**Steerable wireless camera backpack for a beetle**

**Who and why**
- An insect-behaviour laboratory wants to see what a walking darkling beetle faces, live on a phone.
- The laboratory builds and repairs its own packs, 10 a year. This is a premium instrument, and low mass matters far more than cost.

**What it must do**
- Send grey pictures of 160 x 120 at 5 frames a second to a phone in the same room.
- Turn the view 30 degrees left and right in steps of 15, with the beetle standing still.
- Settle at the next angle within one frame (0.2 s).
- Hold an angle for a minute within 5 degrees, on almost no power.
- Keep turning fully when the beetle leans 30 degrees sideways.
- Stream for 2 hours on one charge, from 3.7 V, at an average of 18 mW.

**Limits**
- Mass: at most 0.9 g, all included.
- Size: at most 22 mm long, 18 mm wide and 13 mm high, with the view at any angle.

**Fits onto**
- The front of the wing cases: a gently domed patch, 7.5 mm wide and 6 mm long. The beetle must not be pierced.
- The laboratory's two-way charging lead: 1.27 mm pitch, for 0.4 mm square pins.

**Use**
- Dry indoor arena. Handled with tweezers, and switched off without opening anything.
- Solder must be lead-free.

**Who makes it**
- A small precision sheet and circuit workshop, with hand assembly under a microscope.
- Its laser can't cut carbon-fibre laminate or polyimide.

## Design

**What 0.9 g allows**

Streaming takes 4.9 mA: radio 2.9, processor 0.6 and sensor 1.4. Two hours need 9.8 mAh, so the cell is a 10 mAh lithium polymer pouch of 0.4 g. A cell of half the size would save about 0.2 g and stop after an hour. About 0.5 g remains for boards, structure and the turning mechanism. The chip's step-down converter is fitted, because the 2.9 mA depends on it.

**What turns the head**

A small geared motor is the obvious choice, but even a 4 mm coreless motor weighs about half a gram, which is all that is left. A coil and magnet would be light enough, but it draws current for as long as it holds an angle. A piezoelectric bender is a capacitor: it holds its angle on trapped charge. It costs a high-voltage board, and I accept that.

The bender has two 0.125 mm PZT-5H plates on a 0.025 mm brass core, 0.3 mm thick with its bonds. It is free over 11.3 mm, and its ceramic tapers from 1.7 to 0.75 mm in height. The outer faces stay at the boost voltage and at ground, and the core is driven between them. Neither plate therefore ever sees a field against its poling. I estimate 0.21 mm of free travel each way and 0.067 N blocked at 270 V, still to be tested.

**From a fifth of a millimetre to 30 degrees**

A head fixed to the bender's tip would turn by about 2 x 0.21 / 11.3 = 0.037 rad, or 2 degrees. It needs a linkage with a very short crank. Pins lose: our cut holes need 0.1 mm of play, over a third of the whole working travel. Film flexures have none.

The crank's radius comes from stacked layers: two half laminates of 0.074 mm, one 0.05 mm foil and two 0.0125 mm bonds make 0.223 mm. With the flexures taken as pins, 30 degrees each way need about +0.09 and -0.14 mm at the tip. The films bend as arcs, which shifts this by a few hundredths. The frame's nose reaches round the tip and carries the pan flexure. The link lies behind it, with 0.075 mm between their faces at rest.

The film is 0.023 mm PET between 0.05 mm titanium skins, since we can't cut polyimide or carbon laminate. Each flexure is two straps 0.3 mm wide, at the top and bottom. Free lengths are 0.9 mm at the pan axis, 0.6 mm at the crank and 0.4 mm at the tip. Plain bending strain at the pan is 0.0115 x 0.524 / 0.9 = 0.7 %. With the link's forces added, I estimate 1.1 % at the worst place.

**Torque at the pan axis**

The pan film takes 4,500 MPa x (0.6 x 0.023³ / 12) / 0.9 x 0.524 = 0.0016 N mm at 30 degrees. The other flexures and the camera's cable bring this to about 0.004 N mm. A beetle leaning 30 degrees adds 25 mg x 9.81 x 0.5 at about 4.4 mm, or 0.0005 N mm. The bender gives 0.067 x 0.223 = 0.015 N mm when blocked at the centre. Its force falls as it travels, and the crank's lever changes with the angle. My estimate is 235 V for 30 degrees and 245 V when leaning, out of 270 V.

**The cable that must not steer**

Nine lines cross to the moving head. Nine 0.05 mm copper wires, 12.5 mm long, would resist with 9 x 117,000 x (π x 0.05⁴ / 64) / 12.5 = 0.026 N mm/rad, or 0.014 N mm at 30 degrees. That is nearly all the bender has. I buy a flexible circuit of 12.5 µm polyimide, slit into nine strands and formed into a loop that bends only the easy way. I estimate 0.002 N mm/rad. It ends on a small terminal on the frame, from where enamelled wires run down to the radio board.

**Keeping 270 V in its place**

The core stops 0.4 mm short of the titanium linkage, and phenolic cheeks carry the force on. At the butt of ceramic and cheek, only the core would pass the bending moment: 0.067 x 1.68 = 0.11 N mm on a section modulus of 0.75 x 0.025² / 6 gives about 1,400 MPa, far past yield. Clear epoxy fills this butt and laps it by 0.7 mm each way on both faces.

Phenolic also clamps the root. The boost board must be varnished and keep 0.4 mm round its high-voltage copper. Two low-leakage diodes keep the charge while an angle is held.

**An arm on two thin posts**

The frame is an open channel 2 mm high: a web with two titanium skins and two flanges with one skin each, tabbed together and glued. Two 0.3 mm carbon rods carry it. Legs of the web run down beside them and stand on the deck, so a cut edge sets the arm's height. A third rod leans at 45 degrees against side sway. The rods are bought and cut to length.

Below lie a PET deck of 13 x 11.2 mm with a tongue to the header, the cell, a thin PET base plate with two tweezer tabs, and a foam pad of 6.5 x 5.2 mm that follows the domed back.

**Ten a year, cut flat**

At this volume no tool pays. Nearly every piece we make is laser-cut sheet with 0.1 mm of play in its slots, filled by epoxy. The smallest skins are never handled singly: each hinge is two whole foils and a film, pressed on two pins and cut free at the end. The boards are thin glass-epoxy. We buy the sensor, the 1.5 mm lens, the ceramic, the cell with its protection circuit, the header and the jumper.

**Assembly, charging and repair**

The bender, hinges and head are built separately. The head is focused on a live picture, with 0.1 mm of lens travel each way. The bender's root is glued only once its tip sits in the linkage with the crank centred, so no offset is locked in. The arm then goes onto the deck, and the deck onto the cell.

Boards are reflowed with SAC305. Header and fine wires are soldered later with Sn42Bi57Ag1, which melts at 139 °C. The iron stays at 170 °C, below the ceramic's Curie point of about 195 °C.

A jumper on a three-pin header is the only switch. With it off, the middle pin and the ground pin beside it take the charging lead. Glued joints make repair a matter of replacing whole groups.

**Check against the brief**

- Mass: not shown yet. The drawn pieces come to 0.78 g of 0.9 g, but most parts on the boards are not drawn; these must be added up and stay under 0.12 g. Each pack is weighed.
- Size: met. With the head's sweep it is 19.9 mm long, 16.1 mm wide and 11.5 mm high, within 22, 18 and 13 mm.
- Patch on the beetle: met, 6.5 x 5.2 mm on 7.5 x 6 mm, glued, not pierced.
- Handling with tweezers: open. The base plate's two tabs stand clear of the cell, but the head lacks stops, and a 3 N pull on the jumper would fold a tab of 0.1 mm PET, so the tabs must be stiffened.
- Charging lead (1.27 mm pitch, 0.4 mm pins), switching off from outside and lead-free solder: met. The ceramic itself contains lead and relies on the exemption for piezoelectrics.
- Two hours at 18 mW: to be tested. 10 / 4.9 = 2.04 h needs the cell's full capacity and the head still, and every burst of the converter shortens it. If it falls short, a larger cell must go in.
- 30 degrees each way, also when leaning: to be tested. The margin is about 25 V, and a stiffer cable would use most of it; the remedy is a taller ceramic tip. Each of the five angles is calibrated.
- Settling in 0.2 s: to be tested. For 30 degrees the core, at about 6.7 nF, moves by half of 270 V, which takes 0.06 s at 15 µA. How long the head rings after that is still unknown; past 0.14 s, the charging must be timed to its swing.
- Holding for a minute: to be tested. Leakage must stay below 2 nA: in a minute that takes 36 V off a charged plate of about 3.35 nF, or some 4.5 degrees from 30. Creep of ceramic and film has only the other 0.5 and must be worked out; beyond that, the charge needs topping up.
- Pictures to a phone: to be tested. The tiny antenna loses about 10 dB even when matched. At 8 bits a pixel the pictures need 0.77 Mbit/s, for which the link budget must be worked out.

The weakest spot is handling. There are no stops, and I estimate that a push of 2 mN at the lens overstrains the flexures. Before release the frame must get stops just beyond the head's overshoot. The bismuth solder is brittle, so the header's joints rely on their epoxy bed.

design.py (build123d, millimetres) builds the pieces and their assembly, and ends with product, the parts list, where each made piece names the folder of its shop programs. Its other words: bodies: what moves as one, the first standing still; joins: how the copies of a body hold; joints: a tree, each at 0 in the pose drawn; loops: pins that close a linkage; cables: drawn only; order: each copy with the way it comes from, and how far; show: about six seconds of the product at work; stands: false if it is held, hung or bolted down; mounted: what a wall, door or bench holds; flexes: a piece that bends as the hinge; yearly: how many are made in a year; spec: the ratings, loads, sizes and flows of such a product; drives: what moves each axis; tools: tool points with their payload. Part 1 of 2:

FILE: design.py
"""Steerable wireless camera backpack for a darkling beetle. -y is forward, +x the beetle's left, z = 0 its back."""

import math

from build123d import *


# ---- Stock
FOIL = "titanium grade 2"
PHENOLIC = "phenolic laminate"
FILM = "PET"
skin, film, ply = 0.05, 0.023, 0.1  # foil, film and phenolic sheet
bond = 0.0125  # the adhesive between two layers of a laminate
faced, laminate = skin + bond + film, 2 * (skin + bond) + film  # a film with one skin, and with two
rod_d, play, glue_line = 0.3, 0.1, 0.02  # play: in every cut hole and slot; epoxy fills it
rod_hole = rod_d + play
corner_room = 0.2  # a mortise is this much longer than its tenon
corner_r = 0.3

# ---- Pad, base plate, cell and deck
pad_w, pad_l, pad_t, pad_r, pad_at = 6.5, 5.2, 1.0, 1.0, (-0.8, -0.9)
dab_d, dab_h, dab_ys, dab_z = 0.8, 0.2, (-2.25, 0.35), 0.45  # two dabs of glue on the pad's left edge
base_t, base_front, base_left, base_right, base_rear = 0.1, -4.6, 3.4, -5.0, 3.0
side_tab_x, side_tab_y, rear_tab_x, rear_tab_y = -8.5, -0.3, -2.0, 8.4  # two tabs for the tweezers
tape_t, tape_from = 0.05, -0.7
cell_w, cell_t, cell_y, cell_end_r = 10.0, 3.3, -0.2, 0.7
cell_right, cell_shoulder = -6.0, 2.0
cell_tab_end = [(3.3, 9.9, 3.15), (4.6, 9.7, 2.7), (5.4, 9.3, 1.9), (5.7, 8.6, 0.9)]  # x, width, thickness
cell_round, seam_slope_l, seam_slope_h = 0.33, 0.6, 0.45  # as shares of the thickness; the underside rises to the rear seam
terrace_x, terrace_l, terrace_w, terrace_t, terrace_z = 3.9, 1.5, 7.6, 0.25, 0.4  # the sealed edge with the tabs
guard_l, guard_w, guard_t, guard_chip, guard_chip_y = 1.3, 7.0, 0.4, (1.0, 2.0, 0.4), 1.0  # protection circuit under the tape
lead_exit = (3.95, 5.8, -5.5, -2.2, -0.2)  # x, x, y, y and top of the gap in the tape
cell_z = pad_t + base_t + tape_t + cell_t / 2
deck_right, deck_left, deck_front, deck_rear, deck_t = -7.0, 6.0, -3.6, 7.6, 0.125
tongue_lap, tongue_flare = 0.4, 1.0  # the deck's tongue laps over the header's rear edge
deck_z = cell_z + cell_t / 2 + tape_t
deck_top = deck_z + deck_t

# ---- Header and jumper: 1.27 mm pin strip with 0.4 mm square posts
pitch, pin_w, pin_tail, pin_post, pin_lead = 1.27, 0.4, 2.3, 3.05, 0.1
header_d, header_h, header_notch, header_x = 2.1, 1.0, 0.15, -4.1
header_y, header_z = cell_y - cell_w / 2 - header_d / 2, deck_z - header_h
tail_z = header_z - pin_tail  # the lower ends of the pins
pin_xs = [header_x + k * pitch for k in (-1, 0, 1)]  # switched plus, cell plus, ground
jumper_w, jumper_d, jumper_h, jumper_r = 2.45, 1.8, 3.1, 0.1
jumper_skirt, jumper_neck, jumper_lip_d, jumper_lip_h, jumper_slope = 2.0, 1.35, 1.55, 0.35, 0.15
jumper_on, jumper_window = 1.0, 0.5  # how far it is pushed onto the posts; the two openings in its top
solder_d, solder_h, solder_lip = 0.9, 2.0, 0.02
bed_right, bed_h, bed_d = -5.8, 2.5, 1.0  # the epoxy behind and under the header; bed_d: how far it runs in under the deck
grip = 0.02  # interference of posts and clip
clip_w, clip_h, clip_bridge = 0.7, 2.9, 0.4
jumper_at = (header_x - pitch / 2, header_y, deck_z + pin_post - jumper_on)

# ---- Posts, brace and their glue
post_l, post_ys = 6.9, (-3.1, 5.5)
brace_l, brace_y, brace_x, brace_lean = 8.8, 6.15, -0.1, 45  # brace_x: where it passes the upper flange
fillet_d, fillet_h, fillet_lip = 0.8, 1.0, 0.02
foot_x, foot_sections = 0.05, [(0, 1.5, 1.0), (0.4, 1.3, 0.9), (1.0, 0.7, 0.5)]  # height, width and length of the epoxy round a post's foot
drop_l, drop_w, drop_h = 1.4, 0.7, 0.6

# ---- Flexure linkage. The tip's travel of +0.12 / -0.14 mm turns the crank through 60 degrees; the film's strain reaches 1.1 %
arm_z = 9.0
pan_x, pan_y, pan_range = 2.5, -4.7, 30
pan_flexure, crank_flexure, tip_flexure = 0.9, 0.6, 0.4  # the free film between two skins
strap = 0.3  # each flexure is two straps, at the top and the bottom
link_l, link_h, crank_offset = 1.0, 1.6, 0.3  # link_l: pivot to pivot; crank_offset: of the crank's pivot, outward from the pan axis
spacer_t = skin  # sets the crank's radius
crank_r = spacer_t + 2 * bond + laminate
link_y = pan_y + crank_r
crank_pivot_x = pan_x + crank_offset
tip_pivot_x = crank_pivot_x - link_l
rod_x, rod_pitch, upper_rod_l, lower_rod_l = 3.85, 3.0, 4.0, 5.2
crank_bar, crank_h, crank_gusset = 0.8, 3.8, 0.1
tip_skin_x = 0.8

# ---- Frame
frame_h, frame_rear, web_x = 2.0, 7.6, 0.175
frame_front, frame_top = pan_y + laminate / 2, arm_z + frame_h / 2
web_h = frame_h - 2 * (faced + bond)
web_window_h, web_windows = 1.15, [(-2.7, 0.2), (0.8, 3.0), (3.4, 5.1)]
finger_l, finger_ys = 1.0, (-1.5, 1.5, 4.0)
leg_w = rod_d  # a leg of the web runs down each post and stands on the deck: the two set the arm's height and level
nose_tenon, tenon_h = 1.0, 0.6
flange_x, flange_nose_x, flange_ear_x, flange_ear_y, lug_wall = 1.15, 1.8, 2.5, 6.3, 0.25
flange_window_x, flange_windows = (0.6, 0.95), [(-3.6, 0.2), (0.6, 4.8), (5.2, 5.9)]
ear_window = (1.75, 2.25, 6.55, 7.35)
plate_right, end_plate_left = -0.1, 2.0  # edges of the nose and the end plate
nose_window_w, nose_window_h, nose_window_xs, nose_bar = 0.45, 0.55, (0.9, 1.6), 0.25

# ---- Bender: ceramic, conducting core, ceramic, bonded with conducting epoxy. Both plates are poled from left to right
root_y, taper_y, ceramic_tip_y = 6.8, 6.2, -2.8  # it is clamped behind root_y
root_h, tip_h, tail_h = 1.7, 0.75, 0.9
tip_shoulder_h, tip_tenon_h = link_h, 0.9
core_t, ceramic_t = 0.025, 0.125
bender_t = core_t + 2 * (bond + ceramic_t)
tip_shoulder_y, tip_end_y = link_y + laminate / 2, link_y - film / 2
core_tip_y, core_tip_h = -4.0, 1.0  # the core ends short of the linkage, which so stays dead
splice_l, splice_t, splice_r = 1.4, 0.1, 0.08  # the epoxy over each butt of ceramic and cheek
ceramic_tail_y, tail_y = 8.15, 8.7  # all three layers stand out behind the end plate, where an iron reaches them; the joints are varnished
root_block_t = 0.8
bender_x = web_x + laminate + root_block_t + bender_t / 2

# ---- Head
lens_z = 9.4
backing_y, backing_t, backing_w, backing_h = -8.25, 0.15, 3.0, 3.8
camera_t, radio_t, boost_t, terminal_t = 0.1, 0.25, 0.2, 0.1
camera_y = backing_y - backing_t
camera_outline = [(1.7, 2.1), (-2.35, 2.1), (-2.6, 1.85), (-2.6, 1.65), (-2.95, 1.3), (-2.95, -2.1), (-2.65, -2.4), (-1.8, -2.4),
                  (-1.5, -2.7), (0.9, -2.7), (1.4, -2.2), (1.7, -2.2)]  # about the lens axis
sensor_w, sensor_t = 2.3, 0.65
lens_d, lens_t, lens_r = 1.5, 0.8, 0.85  # plano-convex, f = 1 mm
focus_t, focus_hole, holder_t, hood_bore = 0.15, 1.2, 0.45, 1.7
lens_gap = 0.25  # with the cover glass, the back focus of 0.57; the lens slides 0.1 either way in its holder to focus
hood_t, aperture_d, aperture_notch = 0.8, 0.3, (0.35, 0.1)
sensor_y = camera_y - camera_t
focus_y = sensor_y - sensor_t
lens_y, holder_y = focus_y - lens_gap, focus_y - focus_t
hood_y = holder_y - holder_t
aperture_y = hood_y - hood_t

# ---- Boards, each about its own middle
radio_at, radio_w, radio_l = (-3.65, 1.0), 6.3, 8.6
radio_ear_w, radio_ear_l, radio_corner = 3.6, 2.45, 0.4  # the ear carries the accelerometer
radio_top = deck_top + radio_t
boost_at, boost_w, boost_l = (3.25, 2.3), 5.5, 11.8
boost_top = deck_top + boost_t
terminal_at, terminal_w, terminal_l = (-1.3, -1.4), 4.6, 2.0
terminal_top = frame_top + terminal_t
inductor_at, drum_d, drum_h, drum_flange, drum_barrel, winding_d = (-0.85, 3.2), 3.0, 1.8, 0.4, 1.2, 2.7  # 22 and 176 turns
antenna_at, antenna_d = (-2.1, 3.5), 0.1
coil_r, coil_pitch, coil_turns, coil_z = 0.95, 0.2, 3, 1.0  # the coil fills the bead
whip_r, whip_l, antenna_foot = 0.3, 3.5, 0.6  # the foot lies on its land
bead_d, bead_h, bead_z = 2.3, 1.7, 1.3

# ---- Lands, where the wires are soldered on
camera_lines = ["FVLD", "LVLD", "PCLK", "MCLK", "D0", "SDA", "SCL", "VDD", "GND"]
control_lines = ["UP", "DOWN", "PWM"]
lead_d, supply_d, wire_d = 0.6, 0.1, 0.05
dot_d, dot_h = 0.36, 0.2  # the solder over a wire's end


def row(names, start, step):
    return {name: (start[0] + k * step[0], start[1] + k * step[1]) for k, name in enumerate(names)}


tail_lands = row(camera_lines, (-2.25, -1.8), (0, 0.35))
camera_link_lands = [(-1.5, 0.72), (0.52, 1.4)]  # a wire along the board's top takes the supply from one capacitor to another
terminal_front_lands = row(camera_lines, (-1.68, -0.33), (0.42, 0))
terminal_rear_lands = row(camera_lines, (-1.68, 0.33), (0.42, 0))
radio_camera_lands = row(camera_lines, (2.65, -3.2), (0, 0.48))
radio_control_lands = {**row(control_lines, (-0.6, -3.8), (0.55, 0)), "SENSE": (-2.6, -0.1)}
radio_supply_lands = row(["VBAT", "GND"], (-2.35, -3.78), (0.7, 0))
antenna_land = (antenna_at[0] - whip_r, antenna_at[1] - coil_r + whip_r + antenna_foot / 2)
boost_control_lands = {"UP": (0.4, -5.15), "DOWN": (-2.0, -5.15), "PWM": (-2.05, 1.25), "SENSE": (0.95, 2.85), "GND": (-2.05, -0.4), "VBAT": (0.35, 5.1)}
boost_bender_lands = {"GND": (-0.85, 0.2), "VBOOST": (2.07, -0.1), "VPZT": (-2.05, -2.5)}
drum_terminals = [(inductor_at[0] + drum_d / 2 * math.cos(math.radians(a)), inductor_at[1] + drum_d / 2 * math.sin(math.radians(a))) for a in range(45, 360, 90)]

# ---- Camera tail: one flexible circuit, slit between its nine tracks. A flexible-circuit maker etches it, apart from the camera board
tail_t = 0.0125 + 0.004  # polyimide, and copper tracks 0.05 wide on the side of the lands
strand_w, strand_pitch = 0.09, 0.125
tail_w = (len(camera_lines) - 1) * strand_pitch + strand_w
tab_t, tab_rim = 0.02, 0.2  # each end is a tab, which is not slit; its rim round the lands
head_neck, terminal_neck = (-3.55, -0.25), -1.3  # where the slits begin, about the lens axis and the terminal's middle
# It is formed hot to a loop of 12.5 mm that bends only the easy way and turns a quarter from edge-on to flat: 0.002 N mm/rad at the pan axis.
# From the head to the terminal: a point in the loop's middle, the way along it, the way across it, and the body that it goes with
tail_lay = [((rod_x + head_neck[0], sensor_y - tab_t / 2, lens_z + head_neck[1]), (-1, 0, 0), (0, 0, 1), "head"),
            ((-2.1, -7.6, 8.9), (-0.6, 0.75, -0.3), (0.25, 0.5, 0.85), "head"), ((-1.6, -5.1, 6.25), (0.25, 0.75, -0.6), (0.9, 0, 0.4), "frame"),
            ((-1.4, -3.4, 7.2), (0, 0, 1), (1, 0, 0), "frame"), ((-1.3, -3.8, 9.0), (0, 0, 1), (1, 0, 0), "frame"),
            ((terminal_at[0], terminal_at[1] + terminal_neck, terminal_top + tab_t / 2), (0, 1, 0), (1, 0, 0), "frame")]


# ---------------------------------------------------------------- shared features
def span(x0, x1, y0, y1):
    """The corners of a rectangle, by its edges."""
    return [(x0, y0), (x1, y0), (x1, y1), (x0, y1)]


def both_sides(upper):
    """An outline that is symmetric about x, from its upper half, left to right."""
    return [(x, -y) for x, y in upper] + upper[::-1]


def flat(outline, thickness, windows=(), holes=()):
    """A piece of sheet: an outline with windows, and holes (x, y, d)."""
    with BuildPart() as piece:
        with BuildSketch():
            Polygon(*outline, align=None)
            for window in windows:
                Polygon(*window, align=None, mode=Mode.SUBTRACT)
            for x, y, d in holes:
                with Locations((x, y)):
                    Circle(d / 2, mode=Mode.SUBTRACT)
        extrude(amount=thickness, dir=(0, 0, 1))
    return piece.part


def mortise(x, thickness, height):
    """The slot for an upright tenon whose middle is at x."""
    half_w, half_h = (thickness + play) / 2, (height + corner_room) / 2
    return span(x - half_w, x + half_w, -half_h, half_h)


def rod(length):
    with BuildPart() as piece:
        Cylinder(rod_d / 2, length, align=(Align.CENTER, Align.CENTER, Align.MIN))
    return piece.part


def dome(d, h):
    """A drop of glue or solder on a flat face."""
    with BuildPart() as drop:
        with BuildSketch(Plane.XZ):
            with BuildLine():
                Polyline((0, h), (0, 0), (d / 2, 0))
                TangentArc((0, h), (d / 2, 0), tangent=(1, 0))
            make_face()
        revolve(axis=Axis.Z)
    return drop.part


def brace_slot(thickness):
    """Length of the slot in which the brace leans through a sheet."""
    lean = math.radians(brace_lean)
    return rod_hole / math.cos(lean) + thickness * math.tan(lean)


def brace_point(z):
    """Where the brace's axis is at that height."""
    return (brace_x - (frame_top - faced / 2 - z) * math.tan(math.radians(brace_lean)), brace_y, z)


# ---------------------------------------------------------------- pad, base plate, cell, deck
def make_mounting_pad():
    with BuildPart() as pad:
        with BuildSketch():
            RectangleRounded(pad_w, pad_l, pad_r)
        extrude(amount=pad_t)
    return pad.part


def make_pad_glue():
    return dome(dab_d, dab_h)


def make_base_plate():
    with BuildPart() as plate:
        with BuildSketch() as outline:
            Polygon((side_tab_x, base_front), (base_left, base_front), (base_left, rear_tab_y), (rear_tab_x, rear_tab_y), (rear_tab_x, base_rear),
                    (base_right, base_rear), (base_right, side_tab_y), (side_tab_x, side_tab_y), align=None)
            fillet(outline.vertices(), corner_r)
        extrude(amount=base_t)
    return plate.part


def pouch(start, grow):
    """The wrapped shape from x = start to the tab end, grown all round by grow."""
    with BuildPart() as body:
        for x, w, t in [(cell_shoulder, cell_w, cell_t), *cell_tab_end]:
            with BuildSketch(Plane.YZ.offset(x + grow * (x == cell_tab_end[-1][0]))) as section:
                Polygon((-w / 2, -t / 2), (w / 2 - seam_slope_l * t, -t / 2), (w / 2, (seam_slope_h - 0.5) * t), (w / 2, t / 2), (-w / 2, t / 2), align=None)
                fillet(section.vertices(), cell_round * t)
                offset(amount=grow)
        loft()
        extrude(body.faces().filter_by(Plane.YZ).sort_by(Axis.X)[0], amount=cell_shoulder - start)
    return body.part


def make_cell():
    with BuildPart() as cell:
        add(pouch(cell_right, 0))
        fillet(cell.faces().sort_by(Axis.X)[0].edges(), cell_end_r)
        split(bisect_by=Plane.YZ.offset(terrace_x), keep=Keep.BOTTOM)
        with BuildSketch(Plane.XY.offset(terrace_z)):
            Polygon(*span(terrace_x, terrace_x + terrace_l, -terrace_w / 2, terrace_w / 2), align=None)
        extrude(amount=terrace_t)
    return cell.part


def make_cell_protection():
    with BuildPart() as guard:
        Box(guard_l, guard_w, guard_t, align=(Align.CENTER, Align.CENTER, Align.MAX))
        with Locations((0, guard_chip_y, -guard_t)):
            Box(*guard_chip, align=(Align.CENTER, Align.CENTER, Align.MAX))
    return guard.part


def make_cell_tape():
    with BuildPart() as tape:
        add(pouch(tape_from, tape_t))
        add(pouch(cell_right, 0), mode=Mode.SUBTRACT)
        with BuildSketch(Plane.XY.offset(lead_exit[4])):
            Polygon(*span(*lead_exit[:4]), align=None)
        extrude(amount=-cell_t, mode=Mode.SUBTRACT)
    return tape.part


def make_deck():
    tongue_y, half = header_y + header_d / 2 - tongue_lap, len(pin_xs) * pitch / 2
    with BuildPart() as deck:
        with BuildSketch() as outline:
            Polygon((deck_right, deck_front), (header_x - half, tongue_y), (header_x + half, tongue_y), (header_x + half + tongue_flare, deck_front),
                    (deck_left, deck_front), (deck_left, deck_rear), (deck_right, deck_rear), align=None)
            fillet(outline.vertices(), corner_r)
            with Locations(*[(0, y) for y in post_ys]):
                Circle(rod_hole / 2, mode=Mode.SUBTRACT)
            with Locations(brace_point(deck_z + deck_t / 2)[:2]):
                SlotOverall(brace_slot(deck_t), rod_hole, mode=Mode.SUBTRACT)
        extrude(amount=deck_t)
    return deck.part


# ---------------------------------------------------------------- header and jumper
def make_header_body():
    x, y = pitch / 2, header_d / 2
    with BuildPart() as body:
        with BuildSketch():
            with GridLocations(pitch, 0, len(pin_xs), 1):
                Polygon(*both_sides([(-x, y - header_notch), (header_notch - x, y), (x - header_notch, y), (x, y - header_notch)]), align=None)
                Rectangle(pin_w - grip, pin_w - grip, mode=Mode.SUBTRACT)
        extrude(amount=header_h)
    return body.part


def make_header_pin():
    with BuildPart() as pin:
        with BuildSketch(Plane.XY.offset(-pin_tail)):
            Rectangle(pin_w, pin_w)
        extrude(amount=pin_tail + header_h + pin_post)
        chamfer(pin.edges().filter_by(Axis.Z, reverse=True), pin_lead)
    return pin.part


def make_solder_bead():
    """Round a pin's tail, over the ends of its wires."""
    r = pin_w / math.sqrt(2) + solder_lip
    with BuildPart() as bead:
        with BuildSketch(Plane.XZ):
            with BuildLine():
                Polyline((r, solder_h), (0, solder_h), (0, 0), (r, 0))
                ThreePointArc((r, 0), (solder_d / 2, solder_h / 2), (r, solder_h))
            make_face()
        revolve(axis=Axis.Z)
        Box(pin_w, pin_w, 2 * solder_h, mode=Mode.SUBTRACT)
    return bead.part


def make_header_glue():
    """Epoxy that beds the header's back, half its underside and the three soldered tails, and ties them to the deck's tongue and the cell's face.

    3 N on the jumper load it with 1 MPa, and 2 N against the jumper's top with 2 MPa in the lap under the deck.
    """
    with BuildPart() as glue:
        with BuildSketch(Plane.XY.offset(deck_z)):
            Polygon(*span(bed_right, pin_xs[-1], header_y, cell_y - cell_w / 2 + bed_d), align=None)
        extrude(amount=-bed_h)
        with Locations((0, cell_y, cell_z)):
            add(make_cell(), mode=Mode.SUBTRACT)
        with Locations((header_x, header_y, header_z)):
            Box(len(pin_xs) * pitch, header_d, header_h, align=(Align.CENTER, Align.CENTER, Align.MIN), mode=Mode.SUBTRACT)
        with Locations(*[(x, header_y, tail_z + pin_lead) for x in pin_xs]):
            add(make_solder_bead(), mode=Mode.SUBTRACT)
            Box(pin_w, pin_w, pin_tail, align=(Align.CENTER, Align.CENTER, Align.MIN), mode=Mode.SUBTRACT)
    return glue.part


def make_jumper():
    lip_z = jumper_h - jumper_lip_h
    side = [(jumper_d / 2, 0), (jumper_d / 2, jumper_skirt), (jumper_neck / 2, jumper_skirt + jumper_slope), (jumper_neck / 2, lip_z - jumper_slope),
            (jumper_lip_d / 2, lip_z), (jumper_lip_d / 2, jumper_h)]
    with BuildPart() as housing:
        with BuildSketch(Plane.YZ):
            Polygon(*side, *[(-y, z) for y, z in side[::-1]], align=None)
        extrude(amount=jumper_w / 2, both=True)
        fillet(housing.edges().filter_by(Axis.Z).group_by(Axis.Z)[0], jumper_r)
        with BuildSketch():
            Rectangle(pitch + clip_w - grip, clip_w - grip)
        extrude(amount=clip_h, mode=Mode.SUBTRACT)
        with BuildSketch(Plane.XY.offset(clip_h)):
            with GridLocations(pitch, 0, 2, 1):
                Rectangle(jumper_window, jumper_window)
        extrude(amount=jumper_h - clip_h, mode=Mode.SUBTRACT)
    return housing.part


def make_jumper_clip():
    with BuildPart() as clip:
        with BuildSketch():
            with GridLocations(pitch, 0, 2, 1):
                Rectangle(clip_w, clip_w)
                Rectangle(pin_w - grip, pin_w - grip, mode=Mode.SUBTRACT)  # the sockets spring open on the posts
        extrude(amount=clip_h)
        with BuildSketch(Plane.XY.offset(clip_h)):
            Rectangle(pitch - clip_w, clip_w)
        extrude(amount=-clip_bridge)
    return clip.part


# ---------------------------------------------------------------- posts and glue
def make_post():
    return rod(post_l)


def make_brace():
    return rod(brace_l)


def make_glue_fillet():
    """Epoxy round a rod, where it enters a sheet."""
    r = (rod_d + glue_line) / 2
    with BuildPart() as glue:
        with BuildSketch(Plane.XZ):
            with BuildLine():
                Polyline((r + fillet_lip, fillet_h), (r, fillet_h), (r, 0), (fillet_d / 2, 0), (fillet_d / 2, fillet_lip))
                RadiusArc((fillet_d / 2, fillet_lip), (r + fillet_lip, fillet_h), 2.2 * fillet_h)
            make_face()
        revolve(axis=Axis.Z)
    return glue.part


def make_post_foot():
    """Epoxy round a post and the web's leg, on the deck and over the edges of both boards."""
    low = (Align.CENTER, Align.CENTER, Align.MIN)
    with BuildPart() as glue:
        for z, w, length in foot_sections:
            with BuildSketch(Plane.XY.offset(z)):
                with Locations((foot_x, 0)):
                    Ellipse(w / 2, length / 2)
        loft()
        with BuildSketch():
            Circle((rod_d + glue_line) / 2)
            Polygon(*span(0, web_x + laminate, -leg_w / 2, leg_w / 2), align=None)
        extrude(amount=foot_sections[-1][0], mode=Mode.SUBTRACT)
        for x, w, t in ((radio_at[0], radio_w, radio_t), (boost_at[0], boost_w, boost_t)):
            with Locations((x, 0)):
                Box(w, w, t, align=low, mode=Mode.SUBTRACT)
    return glue.part


def make_glue_drop():
    """Epoxy round the leaning brace."""
    with BuildPart() as glue:
        with BuildSketch():
            with Locations((drop_h / 3, 0)):
                SlotOverall(drop_l, drop_w)
        extrude(amount=drop_h)
        fillet(glue.edges().group_by(Axis.Z)[-1], corner_r)
        Cylinder((rod_d + glue_line) / 2, 2 * drop_l, rotation=(0, brace_lean, 0), mode=Mode.SUBTRACT)
    return glue.part


# ---------------------------------------------------------------- frame (drawn flat, in the pack's x and y and about the arm's middle height)
def web_edge(leg_z):
    """The web's upper half, with fingers for the flange; at the posts they reach to leg_z."""
    fingers = []
    for y, w, z in sorted([(y, finger_l, frame_h / 2) for y in finger_ys] + [(y, leg_w, leg_z) for y in post_ys]):
        fingers += [(y - w / 2, web_h / 2), (y - w / 2, z), (y + w / 2, z), (y + w / 2, web_h / 2)]
    return [(frame_front - nose_tenon, tenon_h / 2), (frame_front, tenon_h / 2), (frame_front, web_h / 2), *fingers,
            (frame_rear, web_h / 2), (frame_rear, tenon_h / 2), (frame_rear + 2 * ply, tenon_h / 2)]


def web_outline():
    return [(y, -z) for y, z in web_edge(arm_z - deck_top)] + web_edge(frame_h / 2)[::-1]


def make_web_skin():
    return flat(web_outline(), skin, [span(a, b, -web_window_h / 2, web_window_h / 2) for a, b in web_windows])


def make_web_film():
    return flat(web_outline(), film)


def flange(thickness, windows):
    """A flange with notches for the web's fingers and legs, lugs for posts and brace, and an ear over the bender's root."""
    slot, lug = brace_slot(faced), rod_hole / 2 + lug_wall
    with BuildPart() as piece:
        with BuildSketch():
            Polygon((web_x, frame_front), (flange_nose_x, frame_front), (flange_nose_x, link_y), (flange_x, post_ys[0]), (flange_x, flange_ear_y - corner_r),
                    (flange_ear_x, flange_ear_y), (flange_ear_x, frame_rear), (web_x, frame_rear), align=None)
            with Locations((web_x, post_ys[0])):
                RectangleRounded(2 * (web_x + lug), 2 * lug, lug_wall)
            with Locations((web_x, (post_ys[1] + brace_y) / 2)):
                RectangleRounded(2 * (web_x - brace_x + lug_wall) + slot, brace_y - post_ys[1] + 2 * lug, lug_wall)
            with Locations(*[(web_x, y) for y in finger_ys]):
                Rectangle(2 * laminate, finger_l + corner_room, mode=Mode.SUBTRACT)
            with Locations(*[(0, y) for y in post_ys]):
                Circle(rod_hole / 2, mode=Mode.SUBTRACT)
                Rectangle(web_x + laminate + play / 2, leg_w + play, align=(Align.MIN, Align.CENTER), mode=Mode.SUBTRACT)
            with Locations((brace_x, brace_y)):
                SlotOverall(slot, rod_hole, mode=Mode.SUBTRACT)
            for window in windows:
                Polygon(*window, align=None, mode=Mode.SUBTRACT)
        extrude(amount=thickness)
    return piece.part


def make_flange_skin():
    return flange(skin, [span(*flange_window_x, a, b) for a, b in flange_windows] + [span(*ear_window)])


def make_flange_film():
    return flange(film, [])


web_mortise = mortise(web_x + laminate / 2, laminate, tenon_h)


def make_nose_skin():
    windows = [span(x - nose_window_w / 2, x + nose_window_w / 2, z, z + nose_window_h) for x in nose_window_xs for z in (nose_bar / 2, -nose_bar / 2 - nose_window_h)]
    return flat(span(plate_right, pan_x - pan_flexure / 2, -frame_h / 2, frame_h / 2), skin, [web_mortise, *windows])


def make_end_plate():
    return flat(span(plate_right, end_plate_left, -frame_h / 2, frame_h / 2), ply, [web_mortise, mortise(bender_x, bender_t, tail_h)])


def make_root_block():
    return flat(span(root_y, frame_rear, -root_h / 2, root_h / 2), root_block_t)


def make_root_plate():
    return flat(span(root_y, frame_rear, -web_h / 2, web_h / 2), ply)


# ---------------------------------------------------------------- bender
bender_edge = [(ceramic_tip_y, tip_h / 2), (taper_y, root_h / 2), (frame_rear, root_h / 2), (frame_rear, tail_h / 2)]


def make_bender_core():
    return flat(both_sides([(core_tip_y, core_tip_h / 2), *bender_edge, (tail_y, tail_h / 2)]), core_t)


def make_piezo_plate():
    """One piece of ceramic from the tip, through the clamp, to the tail."""
    return flat(both_sides([*bender_edge, (ceramic_tail_y, tail_h / 2)]), ceramic_t)


def make_tip_cheek():
    return flat(both_sides([(tip_end_y, tip_tenon_h / 2), (tip_shoulder_y, tip_tenon_h / 2), (tip_shoulder_y, tip_shoulder_h / 2), (ceramic_tip_y, tip_h / 2)]), ceramic_t)


def make_tip_glue():
    """Insulating epoxy that fills the butt of ceramic and cheek and laps both, so that the tip's bending moment does not pass through the core alone."""
    with BuildPart() as glue:
        with BuildSketch():
            SlotOverall(splice_l, tip_h)
        extrude(amount=splice_t)
        fillet(glue.edges().group_by(Axis.Z)[-1], splice_r)
    return glue.part


# ---------------------------------------------------------------- linkage
# Two laminates, the pan hinge and the link hinge. Each is two whole sheets of foil with the hinge slots cut, and a sheet of film between,
# pressed on two pins and cut free at the end; no skin is handled by itself.
rod_holes = [(rod_x, side * rod_pitch / 2, rod_hole) for side in (1, -1)]
tip_mortise = mortise(bender_x, bender_t, tip_tenon_h)


def crank_outline(x, height):
    """The crank's upright bar with a leg of that height, which reaches inward to x."""
    inner, outer = rod_x - crank_bar / 2, rod_x + crank_bar / 2
    return both_sides([(x, height / 2), (inner - crank_gusset, height / 2), (inner, height / 2 + crank_gusset), (inner, crank_h / 2), (outer, crank_h / 2)])


def make_crank_front_skin():
    return flat(crank_outline(pan_x + pan_flexure / 2, frame_h), skin, holes=rod_holes)


def make_crank_spacer():
    return flat(crank_outline(crank_pivot_x + crank_flexure / 2, link_h), spacer_t, holes=rod_holes)


def make_crank_rear_skin():
    return flat(crank_outline(crank_pivot_x + crank_flexure / 2, link_h), skin, holes=rod_holes)


link_from, link_to = tip_pivot_x + tip_flexure / 2, crank_pivot_x - crank_flexure / 2
tip_outline = span(tip_skin_x, tip_pivot_x - tip_flexure / 2, -link_h / 2, link_h / 2)


def make_link_skin():
    return flat(span(link_from, link_to, -link_h / 2, link_h / 2), skin)


def make_tip_socket():
    """The rear skin, which takes the bender's tenon."""
    return flat(tip_outline, skin, [tip_mortise])


def make_tip_skin():
    """The front skin closes the mortise, so that no glue gets between the tip and the nose."""
    return flat(tip_outline, skin)


def make_pan_film():
    window = span(pan_x - pan_flexure / 2, pan_x + pan_flexure / 2, strap - frame_h / 2, frame_h / 2 - strap)
    return flat(crank_outline(plate_right, frame_h), film, [web_mortise, window], rod_holes)


def make_link_film():
    """Its two straps run unbroken from the bender's tip to the crank; between them the link's skins bond to each other."""
    window = span(link_from - tip_flexure, link_to + crank_flexure, strap - link_h / 2, link_h / 2 - strap)
    return flat(crank_outline(tip_skin_x, link_h), film, [tip_mortise, window], rod_holes)


# ---------------------------------------------------------------- head
def make_upper_rod():
    return rod(upper_rod_l)


def make_lower_rod():
    return rod(lower_rod_l)


def make_head_backing():
    with BuildPart() as backing:
        with BuildSketch():
            RectangleRounded(backing_w, backing_h, corner_r)
            with GridLocations(0, rod_pitch, 1, 2):
                Circle(rod_hole / 2, mode=Mode.SUBTRACT)
        extrude(amount=backing_t)
    return backing.part


def make_camera_board():
    return flat(camera_outline, camera_t)


sensor_square = span(-sensor_w / 2, sensor_w / 2, -sensor_w / 2, sensor_w / 2)


def make_image_sensor():
    return flat(sensor_square, sensor_t)


def make_focus_spacer():
    return flat(sensor_square, focus_t, holes=[(0, 0, focus_hole)])


def make_lens_holder():
    return flat(sensor_square, holder_t, holes=[(0, 0, lens_d + play)])


def make_lens_hood():
    return flat(sensor_square, hood_t, holes=[(0, 0, hood_bore)])


def make_aperture_plate():
    a, (w, h) = sensor_w / 2, aperture_notch
    return flat([(w - a, -a), (a - w, -a), (a - w, h - a), (a, h - a), (a, a), (-a, a), (-a, h - a), (w - a, h - a)], ply, holes=[(0, 0, aperture_d)])


def make_lens():
    rim = lens_t - lens_r + math.sqrt(lens_r**2 - (lens_d / 2) ** 2)
    with BuildPart() as lens:
        with BuildSketch(Plane.XZ):
            with BuildLine():
                Polyline((0, lens_t), (0, 0), (lens_d / 2, 0), (lens_d / 2, rim))
                RadiusArc((lens_d / 2, rim), (0, lens_t), -lens_r)
            make_face()
        revolve(axis=Axis.Z)
    return lens.part


# ---------------------------------------------------------------- boards and what stands on them
def make_radio_board():
    x, y, c = radio_w / 2, radio_l / 2, radio_corner
    ear_x, ear_y = x - radio_ear_w, y + radio_ear_l
    return flat([(-x + c, -y), (x - c, -y), (x, -y + c), (x, ear_y - c), (x - c, ear_y), (ear_x + c, ear_y), (ear_x, ear_y - c), (ear_x, y + c),
                 (ear_x - c, y), (-x + c, y), (-x, y - c), (-x, -y + c)], radio_t)


def make_boost_board():
    return flat(span(-boost_w / 2, boost_w / 2, -boost_l / 2, boost_l / 2), boost_t)


def make_tail_terminal():
    x, y, c = terminal_w / 2, terminal_l / 2, corner_r
    return flat([(-x + c, -y), (x - c, -y), (x, -y + c), (x, y), (-x, y), (-x, -y + c)], terminal_t)


def make_head_tab():
    """The tail's end on the camera board's lands, where its tracks fan out."""
    (x, low), (_, high) = tail_lands[camera_lines[0]], tail_lands[camera_lines[-1]]
    neck_x, neck_y = head_neck
    side = [(neck_x, neck_y, tail_w / 2), (neck_x + 2 * tab_rim, neck_y, tail_w / 2),
            *[(x + u, (low + high) / 2, (high - low + tab_rim) / 2) for u in (-tab_rim, tab_rim)]]
    return flat([(u, v - half) for u, v, half in side] + [(u, v + half) for u, v, half in side[::-1]], tab_t)


def make_terminal_tab():
    """The tail's end on the terminal's front lands."""
    x, y = terminal_front_lands[camera_lines[-1]]
    side = [(tail_w / 2, terminal_neck), (x + tab_rim, y - tab_rim), (x + tab_rim, y + tab_rim)]
    return flat(side + [(-u, v) for u, v in side[::-1]], tab_t)


def make_solder_dot():
    return dome(dot_d, dot_h)


def make_inductor_core():
    r, barrel, top = drum_d / 2, drum_barrel / 2, drum_h - drum_flange
    with BuildPart() as drum:
        with BuildSketch(Plane.XZ):
            Polygon((0, 0), (r, 0), (r, drum_flange), (barrel, drum_flange), (barrel, top), (r, top), (r, drum_h), (0, drum_h), align=None)
        revolve(axis=Axis.Z)
        fillet(drum.edges().sort_by(Axis.Z)[-1], drum_flange / 4)
    return drum.part


def make_inductor_winding():
    with BuildPart() as winding:
        with BuildSketch(Plane.XZ) as section:
            Polygon(*span(drum_barrel / 2, winding_d / 2, drum_flange, drum_h - drum_flange), align=None)
            fillet(section.vertices().group_by(Axis.X)[-1], corner_r)
        revolve(axis=Axis.Z)
    return winding.part


def make_antenna():
    """A foot on the land, a stem, three turns, and the whip."""
    with BuildPart() as antenna:
        with BuildLine() as path:
            with BuildLine(mode=Mode.PRIVATE):
                turns = Helix(coil_pitch, coil_turns * coil_pitch, coil_r, center=(0, 0, coil_z))
            add(coil := turns.rotate(Axis.Z, -90))
            way = coil % 1
            bend = Vector(whip_r * (1 - way.Z), 0, whip_r * way.X)
            stem, whip = coil @ 0 - bend, coil @ 1 + bend
            toe = Vector(stem.X, stem.Y + whip_r + antenna_foot, antenna_d / 2)
            FilletPolyline(toe, (stem.X, stem.Y, toe.Z), stem, radius=whip_r)
            TangentArc(stem, coil @ 0, tangent=(0, 0, 1))
            TangentArc(coil @ 1, whip, tangent=way)
            Line(whip, whip + Vector(0, 0, whip_l))
        with BuildSketch(Plane(whip + Vector(0, 0, whip_l))):
            Circle(antenna_d / 2)
        sweep(path=path.wire())
    return antenna.part


def make_antenna_bead():
    with BuildPart() as bead:
        with BuildSketch(Plane.XZ):
            with Locations((0, bead_z)):
                Ellipse(bead_d / 2, bead_h / 2)
            split(bisect_by=Plane.YZ)
        revolve(axis=Axis.Z)
        add(make_antenna(), mode=Mode.SUBTRACT)
    return bead.part


# ---------------------------------------------------------------- places
def across(y, x=0.0, z=arm_z):
    """For a piece that stands across the pack with its back at y."""
    return Location((x, y, z), (90, 0, 0))


def along(x):
    """For a piece that stands along the arm with its right face at x."""
    return Location((x, 0, arm_z)) * Plane.YZ.location


def skins(y):
    """For the rear and the front skin on a film at y."""
    return [across(y + laminate / 2), across(y - laminate / 2 + skin)]


def on_axis(y):
    return across(y, rod_x, lens_z)


def on_board(at, spot, z):
    return (at[0] + spot[0], at[1] + spot[1], z)

upper_rod_z, lower_rod_z = arm_z + rod_pitch / 2, arm_z - rod_pitch / 2
cheek_xs = (bender_x - bender_t / 2, bender_x + core_t / 2 + bond)
splice_places = [Plane((bender_x + side * bender_t / 2, ceramic_tip_y, arm_z), (0, 1, 0), (side, 0, 0)).location for side in (-1, 1)]
fillet_places = [*[across(pan_y - laminate / 2, rod_x, z) for z in (upper_rod_z, lower_rod_z)],
                 *[Location((rod_x, backing_y, z), (-90, 0, 0)) for z in (upper_rod_z, lower_rod_z)], Location((rod_x, link_y + laminate / 2, lower_rod_z), (-90, 0, 0))]
bender_spots = {"VBOOST": (bender_x + bender_t / 2, taper_y, arm_z - 0.3), "GND": (bender_x - bender_t / 2, ceramic_tail_y - 0.25, arm_z),
                "VPZT": (bender_x + core_t / 2, tail_y - dot_d / 2, arm_z)}
dot_places = [*[Location(on_board(terminal_at, land, terminal_top)) for land in terminal_rear_lands.values()],
              *[Location(spot, (0, -90 if line == "GND" else 90, 0)) for line, spot in bender_spots.items()]]
brace_foot = brace_point(deck_z + rod_d / 2 * math.sin(math.radians(brace_lean)))  # flush with the deck's underside, as the posts are

if __name__ == "__main__":
    assembly = Compound(children=[
        Location((*pad_at, 0)) * make_mounting_pad(),  # Mounting pad-1
        *[Location((pad_at[0] + pad_w / 2, y, dab_z), (0, 90, 0)) * make_pad_glue() for y in dab_ys],  # Pad glue
        Location((0, 0, pad_t)) * make_base_plate(),  # Base plate-1
        Location((0, cell_y, cell_z)) * make_cell(),  # Cell-1
        Location((terrace_x + terrace_l / 2, cell_y, cell_z + terrace_z)) * make_cell_protection(),  # Cell protection-1
        Location((0, cell_y, cell_z)) * make_cell_tape(),  # Cell tape-1
        Location((0, 0, deck_z)) * make_deck(),  # Deck-1
        Location((header_x, header_y, header_z)) * make_header_body(),  # Header body-1
        *[Location((x, header_y, header_z)) * make_header_pin() for x in pin_xs],  # Header pin
        *[Location((x, header_y, tail_z + pin_lead)) * make_solder_bead() for x in pin_xs],  # Solder bead
        Location() * make_header_glue(),  # Header glue-1
        Location(jumper_at) * make_jumper(),  # Jumper-1
        Location(jumper_at) * make_jumper_clip(),  # Jumper clip-1
        Location((*radio_at, deck_top)) * make_radio_board(),  # Radio board-1
        Location(on_board(radio_at, antenna_at, radio_top)) * make_antenna(),  # Antenna-1
        Location(on_board(radio_at, antenna_at, radio_top)) * make_antenna_bead(),  # Antenna bead-1
        Location((*boost_at, deck_top)) * make_boost_board(),  # Boost board-1
        Location(on_board(boost_at, inductor_at, boost_top)) * make_inductor_core(),  # Inductor core-1
        Location(on_board(boost_at, inductor_at, boost_top)) * make_inductor_winding(),  # Inductor winding-1
        *[Location((0, y, deck_z)) * make_post() for y in post_ys],  # Post
        *[Location((0, y, deck_top)) * make_post_foot() for y in post_ys],  # Post foot
        Location(brace_foot, (0, brace_lean, 0)) * make_brace(),  # Brace-1
        *[place * make_glue_fillet() for place in fillet_places],  # Glue fillet
        *[Location(brace_point(z)) * make_glue_drop() for z in (deck_top, frame_top)],  # Glue drop
        *[along(x) * make_web_skin() for x in (web_x, web_x + laminate - skin)],  # Web skin
        along(web_x + skin + bond) * make_web_film(),  # Web film-1
        *[Location((0, 0, z)) * make_flange_skin() for z in (frame_top - frame_h, frame_top - skin)],  # Flange skin
        *[Location((0, 0, z)) * make_flange_film() for z in (frame_top - frame_h + skin + bond, frame_top - faced)],  # Flange film
        across(frame_rear + ply) * make_end_plate(),  # End plate-1
        along(web_x + laminate) * make_root_block(),  # Root block-1
        along(bender_x + bender_t / 2) * make_root_plate(),  # Root plate-1
        along(bender_x - core_t / 2) * make_bender_core(),  # Bender core-1
        *[along(x) * make_piezo_plate() for x in cheek_xs],  # Piezo plate
        *[along(x) * make_tip_cheek() for x in cheek_xs],  # Tip cheek
        *[place * make_tip_glue() for place in splice_places],  # Tip glue
        *[place * make_nose_skin() for place in skins(pan_y)],  # Nose skin
        across(pan_y + film / 2) * make_pan_film(),  # Pan film-1
        *[place * make_crank_front_skin() for place in skins(pan_y)],  # Crank front skin
        across(link_y - laminate / 2 - bond) * make_crank_spacer(),  # Crank spacer-1
        *[place * make_crank_rear_skin() for place in skins(link_y)],  # Crank rear skin
        across(link_y + film / 2) * make_link_film(),  # Link film-1
        *[place * make_link_skin() for place in skins(link_y)],  # Link skin
        skins(link_y)[0] * make_tip_socket(),  # Tip socket-1
        skins(link_y)[1] * make_tip_skin(),  # Tip skin-1
        across(camera_y + upper_rod_l, rod_x, upper_rod_z) * make_upper_rod(),  # Upper rod-1
        across(camera_y + lower_rod_l, rod_x, lower_rod_z) * make_lower_rod(),  # Lower rod-1
        across(backing_y, rod_x) * make_head_backing(),  # Head backing-1
        on_axis(camera_y) * make_camera_board(),  # Camera board-1
        on_axis(sensor_y) * make_image_sensor(),  # Image sensor-1
        on_axis(focus_y) * make_focus_spacer(),  # Focus spacer-1
        on_axis(holder_y) * make_lens_holder(),  # Lens holder-1
        on_axis(lens_y) * make_lens(),  # Lens-1
        on_axis(hood_y) * make_lens_hood(),  # Lens hood-1
        on_axis(aperture_y) * make_aperture_plate(),  # Aperture plate-1
        Location((*terminal_at, frame_top)) * make_tail_terminal(),  # Tail terminal-1
        on_axis(sensor_y) * make_head_tab(),  # Head tab-1
        Location((*terminal_at, terminal_top)) * make_terminal_tab(),  # Terminal tab-1
        *[place * make_solder_dot() for place in dot_places],  # Solder dot
    ])

# ---------------------------------------------------------------- wiring
UP, DOWN, FRONT, REAR, LEFT, RIGHT = (0, 0, 1), (0, 0, -1), (0, -1, 0), (0, 1, 0), (1, 0, 0), (-1, 0, 0)
ENAMEL = "#c8794f paint"
cell_front = cell_y - cell_w / 2


def wire(d, finish, *points):
    """A cable through (point, direction), or (point, direction, body) where that is not the frame."""
    return {"d": d, "finish": finish, "through": [[p[2] if len(p) > 2 else "frame", list(p[0]), list(p[1])] for p in points]}


def cell_leads():
    """From the protection circuit, out under the tape and over the front: black to the left pin, red behind that to the middle pin.

    They are fine-stranded, and are bent once round the corner at two diameters' radius.
    """
    y, z = cell_front - tape_t - lead_d / 2 - 0.05, cell_z + terrace_z - guard_t - lead_d / 2
    return [
        wire(lead_d, "#18181a plastic", ((5.0, -1.8, z), (0, -1, -0.3)), ((5.5, -4.05, 2.0), (0.1, -1, 0.15)), ((5.1, -5.5, 2.9), (-0.5, -0.45, 0.75)),
             ((2.9, y, 4.25), RIGHT), ((pin_xs[2] + pin_w / 2, header_y, tail_z + 1.3), (-0.9, -0.2, -0.35))),
        wire(lead_d, "#d01828 plastic", ((4.35, -1.8, z), (0, -1, -0.3)), ((4.85, -4.05, 1.8), FRONT), ((4.25, -5.55, 2.55), (-0.6, -0.4, 0.7)),
             ((2.5, y, 3.55), RIGHT), ((-2.6, y + 0.15, tail_z + 0.4), (-1, 0, -0.05)), ((pin_xs[1], header_y + pin_w, tail_z + 0.4), (-1, -0.55, 0))),
    ]


def supply_wires():
    """From the header's outer pins, up round its ends, to the radio board."""
    wires = []
    for line, x, side in (("VBAT", pin_xs[0], -1), ("GND", pin_xs[2], 1)):
        wires.append(wire(supply_d, ENAMEL, ((x + side * pin_w / 2, header_y, header_z - 0.6), (side, 0, 0)), ((x + side * 1.2, header_y + 0.3, deck_z - 0.3), UP),
                          ((x + side * 0.4, deck_front - 0.5, radio_top + 0.8), (-0.5 * side, 1, 0)), (on_board(radio_at, radio_supply_lands[line], radio_top), (0, 0.3, -1))))
    return wires


def camera_link():
    (x0, z0), (x1, z1) = [(rod_x + u, lens_z + v) for u, v in camera_link_lands]
    return wire(wire_d, ENAMEL, ((x0 - 0.15, sensor_y, z0), (-1, -1, 1), "head"), ((x0, sensor_y - 0.25, z1 + 0.45), (1, 0, 0.3), "head"),
                ((x1, sensor_y, z1 + 0.15), (1, 0.5, -1), "head"))


def camera_tail():
    """The nine strands between the tabs."""
    threads = int(strand_w / tail_t)
    offsets = [(k - len(camera_lines) // 2) * strand_pitch + (n - threads // 2) * tail_t for k in range(len(camera_lines)) for n in range(threads)]
    return [wire(tail_t, "#c9b064 plastic", *[(Vector(at) + Vector(wide) * off, way, body) for at, way, wide, body in tail_lay]) for off in offsets]


def camera_wires():
    """From the terminal, over an arch beside the frame, down to the radio board."""
    wires = []
    for k, line in enumerate(camera_lines):
        start, end = on_board(terminal_at, terminal_rear_lands[line], terminal_top), on_board(radio_at, radio_camera_lands[line], radio_top)
        wires.append(wire(wire_d, ENAMEL, (start, (0, 0.6, 1)), ((-2.5 + 0.25 * k, 0.9 + 0.2 * k, terminal_top + 0.1), (0, 0.6, -1)),
                          ((end[0] - 0.9 + 0.12 * k, (end[1] + 1.5) / 2, arm_z - 1.6), (0, 0.1 * k - 0.8, -1)), (end, DOWN)))
    return wires


def control_wires():
    """From the radio board, between the posts and under the frame, to the boost board."""
    wires = []
    for k, (line, land) in enumerate({**radio_control_lands, **radio_supply_lands}.items()):
        start, end = on_board(radio_at, land, radio_top), on_board(boost_at, boost_control_lands[line], boost_top)
        points = [(start, UP), ((0, 1.6 if line == "SENSE" else -2.3 + 0.5 * k, radio_top + 1.6 + 0.15 * k), (1, 0.2 * k, 0))]
        if line == "VBAT":
            points.append(((end[0] + 0.4, end[1] - 2, boost_top + 2.3), (0.3, 1, 0)))
        wires.append(wire(wire_d, ENAMEL, *points, (end, DOWN)))
    return wires


def winding_ends():
    """The four ends of the inductor's two windings, round its lower flange to the plated terminals."""
    x, y, z = on_board(boost_at, inductor_at, boost_top)
    rim = drum_d / 2 + wire_d
    ways = [(math.cos(math.radians(a)), math.sin(math.radians(a))) for a in range(45, 360, 90)]
    return [wire(wire_d, ENAMEL, ((x + u * winding_d / 2, y + v * winding_d / 2, z + 2 * drum_flange), (u, v, -1)),
                 ((x + u * rim, y + v * rim, z + drum_flange), DOWN), ((x + u * drum_d / 2, y + v * drum_d / 2, z + wire_d), (-u, -v, -4))) for u, v in ways]


def bender_leads():
    """Boost voltage to the outer ceramic at its root; behind the end plate, the drive to the core's tail and ground to the inner ceramic's."""
    land = {line: (on_board(boost_at, spot, boost_top), UP) for line, spot in boost_bender_lands.items()}
    return [
        wire(wire_d, ENAMEL, land["VBOOST"], ((3.2, 3.8, arm_z - 1.2), (-0.5, 1, 0.4)), (bender_spots["VBOOST"], (-1, 1, 0.3), "bender")),
        wire(wire_d, ENAMEL, land["VPZT"], ((1.7, 2.5, arm_z - 1.6), REAR), ((2.3, frame_rear + 0.4, arm_z - 1.4), (0, 1, 0.5)), (bender_spots["VPZT"], (-1, 0, 0.5), "bender")),
        wire(wire_d, ENAMEL, land["GND"], ((1.2, 4.0, arm_z - 1.7), (-0.2, 1, 0)), ((0.6, frame_rear + 0.3, arm_z - 1.4), (0, 1, 0.6)), (bender_spots["GND"], (1, 0, 0.5))),
    ]


# ---------------------------------------------------------------- product
def made(name, material, finish, **more):
    return {name: {"folder": name.lower().replace(" ", "_"), "material": material, "finish": finish, **more}}


def bought(name, what, material, finish, grams, **more):
    return {name: {"bought": what, "material": material, "finish": finish, "grams": grams, **more}}


def carbon_rod(name, length):
    return bought(name, f"pultruded carbon-fibre rod {rod_d}, cut to {length}", "carbon fibre", BLACK, round(0.00011 * length, 5))


def glued(copy, *others):
    return [[copy, other, "glue"] for other in others]


def pair(name, start=1):
    return [f"{name}-{start}", f"{name}-{start + 1}"]


def first(copies):
    return {"put": [copies] if isinstance(copies, str) else copies}


def put(copies, way, travel=6):
    return {**first(copies), "from": way, "travel": travel}


def each(copies, way):
    return [put(copy, way) for copy in copies]


def in_place(copies, how):
    return {**first(copies), "in_place": how}


def group(name, *steps):
    return {"group": name, "steps": list(steps)}


BLACK, PAINTED, AMBER = "#242427 plastic", "#242427 paint", "#e0b81c plastic"
HEADER, JUMPER = "pin header 1 x 3, 1.27 mm pitch, 1 A", "jumper socket 1.27 mm pitch, red, 1 A"
CERAMIC = "PZT-5H piezo actuator plate 0.125, nickel electrodes, cut to shape, 300 V"
# The boards are reflowed with SAC305, and all wire ends are stripped and tinned in it beforehand. Header and wires are then soldered with an alloy
# that melts at 139 C: the iron, at 170 C, stays under the ceramic's Curie point (about 195 C) and the header's melting point (220 C)
SOLDER = "lead-free solder Sn42Bi57Ag1"
TAIL = "flexible circuit, 12.5 um polyimide with 4 um gilt copper, nine tracks, slit"
brace_way = (math.sin(math.radians(brace_lean)), 0, math.cos(math.radians(brace_lean)))
terminal_dots = [f"Solder dot-{k + 1}" for k in range(len(camera_lines))]
outer_dot, inner_dot, core_dot = [f"Solder dot-{len(camera_lines) + k + 1}" for k in range(len(bender_spots))]
solder_beads, header_pins = [*pair("Solder bead"), "Solder bead-3"], [*pair("Header pin"), "Header pin-3"]
pan_step = pan_range / 2

product = {
    "name": "Steerable wireless camera backpack for a beetle",
    "yearly": 10,
    "pieces": {
        **made("Mounting pad", "foam", "#1c1c1e plastic"),
        **bought("Pad glue", "cyanoacrylate resin, gel", "cyanoacrylate resin", "#c9b98a plastic", 0.0001),
        **made("Base plate", "PET", "#a9a7a6 plastic"),
        **bought("Cell", "lithium polymer pouch cell 3.7 V 10 mAh", "lithium polymer", "aluminium", 0.4),
        **bought("Cell protection", "one-cell protection circuit 2.5 to 4.25 V, 0.1 A, with leads", "FR4", "#2c6b3c plastic", 0.04),
        **bought("Cell tape", "polyimide tape 0.05", "polyimide", "#cf9508 plastic", 0.013, flexible=True),
        **made("Deck", "PET", "#dcdad2 plastic"),
        **bought("Header body", HEADER, "PA6", "#2b2d33 plastic", 0.01),
        **bought("Header pin", HEADER, "brass C260", "gold", 0.008),
        **bought("Solder bead", SOLDER, "solder", "tin", 0.004),
        **bought("Header glue", "clear epoxy resin for the header", "epoxy", "clear", 0.005),
        **bought("Jumper", JUMPER, "PBT-GF30", "#ea3c4c plastic", 0.012),
        **bought("Jumper clip", JUMPER, "phosphor bronze", "gold", 0.008),
        **made("Radio board", "FR4", "#9a6c44 plastic"),
        **made("Antenna", "copper", "copper"),
        **bought("Antenna bead", "cyanoacrylate resin", "cyanoacrylate resin", "#e6d6c8 plastic", 0.005),
        **made("Boost board", "FR4", "#6e4c30 plastic"),
        **bought("Inductor core", "ferrite drum core 3 x 1.8 with four plated terminals", "ferrite", "#4a4e58 plastic", 0.033),
        **bought("Inductor winding", "enamelled copper wire 0.04", "copper", "copper", 0.018),
        **carbon_rod("Post", post_l),
        **bought("Post foot", "epoxy resin for a post", "epoxy", "#34363c plastic", 0.0006),
        **carbon_rod("Brace", brace_l),
        **bought("Glue fillet", "epoxy resin", "epoxy", "#34363c plastic", 0.0001),
        **bought("Glue drop", "epoxy resin for the brace", "epoxy", "#34363c plastic", 0.0002),
        **made("Web skin", FOIL, PAINTED),
        **made("Web film", FILM, AMBER),
        **made("Flange skin", FOIL, PAINTED),
        **made("Flange film", FILM, AMBER),
        **made("End plate", PHENOLIC, BLACK),
        **made("Root block", PHENOLIC, BLACK),
        **made("Root plate", PHENOLIC, BLACK),
        **made("Bender core", "brass C260", "brass", flexible=True),
        **bought("Piezo plate", CERAMIC, "ceramic", "#8d8c8a plastic", 0.0136, flexible=True),
        **made("Tip cheek", PHENOLIC, BLACK),
        **bought("Tip glue", "clear epoxy resin for the bender", "epoxy", "clear", 0.0001),
        **made("Nose skin", FOIL, PAINTED),
        **made("Pan film", FILM, AMBER, flexible=True),
        **made("Crank front skin", FOIL, PAINTED),
        **made("Crank spacer", FOIL, "titanium"),
        **made("Crank rear skin", FOIL, PAINTED),
        **made("Link film", FILM, AMBER, flexible=True),
        **made("Link skin", FOIL, PAINTED),
        **made("Tip socket", FOIL, PAINTED),
        **made("Tip skin", FOIL, PAINTED),
        **carbon_rod("Upper rod", upper_rod_l),
        **carbon_rod("Lower rod", lower_rod_l),
        **made("Head backing", PHENOLIC, BLACK),
        **made("Camera board", "FR4", "#9c8650 plastic"),
        **bought("Image sensor", "HM01B0 image sensor 2.8 V 2 mW", "glass", "#59605c plastic", 0.0067),
        **made("Focus spacer", PHENOLIC, BLACK),
        **made("Lens holder", PHENOLIC, BLACK),
        **bought("Lens", "plano-convex lens 1.5 mm, f = 1 mm", "glass", "clear", 0.0048),
        **made("Lens hood", PHENOLIC, BLACK),
        **made("Aperture plate", PHENOLIC, "#38363c plastic"),
        **made("Tail terminal", "FR4", "#d8cf9a plastic"),
        **bought("Head tab", TAIL, "polyimide", "#c9b064 plastic", 0.0004),  # each with half the loop's mass
        **bought("Terminal tab", TAIL, "polyimide", "#c9b064 plastic", 0.0004),
        **bought("Solder dot", f"{SOLDER} for fine wires", "solder", "tin", 0.0001),
    },
    "bodies": {
        "frame": ["Mounting pad-1"],
        "head": [*pair("Crank front skin"), "Crank spacer-1", *pair("Crank rear skin"), "Pan film-1", "Upper rod-1", "Lower rod-1",
                 *pair("Glue fillet"), *pair("Glue fillet", 3), "Glue fillet-5", "Head backing-1", "Camera board-1", "Image sensor-1", "Focus spacer-1", "Lens holder-1",
                 "Lens-1", "Lens hood-1", "Aperture plate-1", "Head tab-1"],
        "link": pair("Link skin"),
        "bender": ["Bender core-1", "Piezo plate-2", "Root plate-1", *pair("Tip cheek"), *pair("Tip glue"), "Tip socket-1", "Tip skin-1", "Link film-1", outer_dot, core_dot],
    },
    "joins": [
        *glued("Base plate-1", "Mounting pad-1", "Cell tape-1", "Cell-1"),
        *glued("Cell tape-1", "Cell-1", "Deck-1"), *glued("Deck-1", "Cell-1"),
        ["Cell protection-1", "Cell-1", "solder"], *glued("Mounting pad-1", *pair("Pad glue")),
        *glued("Header glue-1", "Header body-1", *solder_beads, "Deck-1", "Cell-1"), *glued("Header body-1", "Deck-1"),
        *[[bead, pin, "solder"] for bead, pin in zip(solder_beads, header_pins)],
        *[["Header body-1", pin, "press"] for pin in header_pins],
        *[["Jumper clip-1", other, "press"] for other in ("Jumper-1", *pair("Header pin"))],  # on the pins a sprung contact, pulled off to switch off
        *glued("Deck-1", "Radio board-1", "Boost board-1", *pair("Post foot"), "Glue drop-1"),
        ["Antenna-1", "Radio board-1", "solder"], *glued("Antenna bead-1", "Antenna-1"),
        ["Inductor core-1", "Boost board-1", "solder"], *glued("Inductor core-1", "Inductor winding-1"),
        *[join for post, foot in zip(pair("Post"), pair("Post foot")) for join in glued(post, foot, "Web skin-1") + glued(foot, "Boost board-1")],
        *glued("Brace-1", *pair("Glue drop")), *glued("Flange skin-2", "Glue drop-2", "Tail terminal-1"),
        *glued("Web film-1", *pair("Web skin")),
        *glued("Flange film-1", "Flange skin-1", *pair("Web skin")), *glued("Flange film-2", "Flange skin-2", *pair("Web skin")),
        *glued("End plate-1", *pair("Web skin"), *pair("Flange skin")),
        *glued("Root block-1", "Web skin-2", "Piezo plate-1"), *glued("End plate-1", "Piezo plate-1"), *glued("Root plate-1", "Piezo plate-2"),
        *glued("Bender core-1", *pair("Piezo plate"), *pair("Tip cheek")),
        *[join for glue, cheek, plate in zip(pair("Tip glue"), pair("Tip cheek"), pair("Piezo plate")) for join in glued(glue, cheek, plate)],
        [outer_dot, "Piezo plate-2", "solder"], [inner_dot, "Piezo plate-1", "solder"], [core_dot, "Bender core-1", "solder"],
        *glued("Nose skin-1", *pair("Web skin")), *glued("Nose skin-2", *pair("Web skin")),
        *glued("Pan film-1", *pair("Nose skin"), *pair("Crank front skin")),
        *glued("Crank spacer-1", "Crank front skin-1", "Crank rear skin-2"),
        *glued("Link film-1", *pair("Crank rear skin"), *pair("Link skin"), "Tip socket-1", "Tip skin-1"),
        *glued("Link skin-1", "Link skin-2"),  # through the film's window
        *glued("Tip socket-1", *pair("Tip cheek")),
        *glued("Upper rod-1", "Glue fillet-1", "Glue fillet-3"), *glued("Lower rod-1", "Glue fillet-2", "Glue fillet-4", "Glue fillet-5"),
        *glued("Crank front skin-2", *pair("Glue fillet")), *glued("Crank rear skin-1", "Glue fillet-5"),
        *glued("Head backing-1", *pair("Glue fillet", 3), "Camera board-1"),
        ["Image sensor-1", "Camera board-1", "solder"], *[[dot, "Tail terminal-1", "solder"] for dot in terminal_dots],
        ["Head tab-1", "Camera board-1", "solder"], ["Terminal tab-1", "Tail terminal-1", "solder"],
        *glued("Focus spacer-1", "Image sensor-1", "Lens holder-1"), *glued("Lens holder-1", "Lens-1", "Lens hood-1"), *glued("Aperture plate-1", "Lens hood-1"),
    ],
    # A four-bar chain of flexures: frame, crank with head, link, bender. The measured and clamped voltage limits the pan; there are no stops.
    "joints": [
        {"name": "pan", "type": "hinge", "on": "frame", "moves": "head", "at": [pan_x, pan_y, arm_z], "axis": UP, "range": [-pan_range, pan_range], "flexes": "Pan film-1"},
        {"name": "crank flexure", "type": "hinge", "on": "head", "moves": "link", "at": [crank_pivot_x, link_y, arm_z], "axis": UP, "range": [-24, 21], "flexes": "Link film-1"},
        {"name": "bender", "type": "hinge", "on": "frame", "moves": "bender", "at": [bender_x, root_y, arm_z], "axis": UP, "range": [-1, 1], "flexes": "Piezo plate-1"},
    ],
    "loops": [{"between": ["link", "bender"], "at": [tip_pivot_x, link_y, arm_z], "axis": UP}],  # the tip flexure, in the same film as the crank's
    # With its glue lines, at 270 V and d31 = 320 pm/V, the tip moves 0.21 mm free or pushes 0.067 N blocked, on a crank of 0.22 mm; rated is at 200 V.
    # Against flexures and tail, 30 degrees take 235 V, 245 V with the beetle leaning 30 degrees, and 260 V with a tail twice as stiff; 270 V give 34 degrees.
    # Each of the five angles is set by its own voltage. The driver's 15 uA make 30 degrees last 60 ms, so that the head overshoots by 5 degrees at most.
    # The bender drives the pan through the link, and not at the pan axis
    "drives": [{"joint": "pan", "by": ["Piezo plate-1", "Piezo plate-2"], "rated": 0.000011, "peak": 0.000015, "speed": 500}],
    "tools": [{"on": "Aperture plate-1", "at": [rod_x, aperture_y - ply, lens_z], "payload_kg": 0}],  # the camera is the whole payload
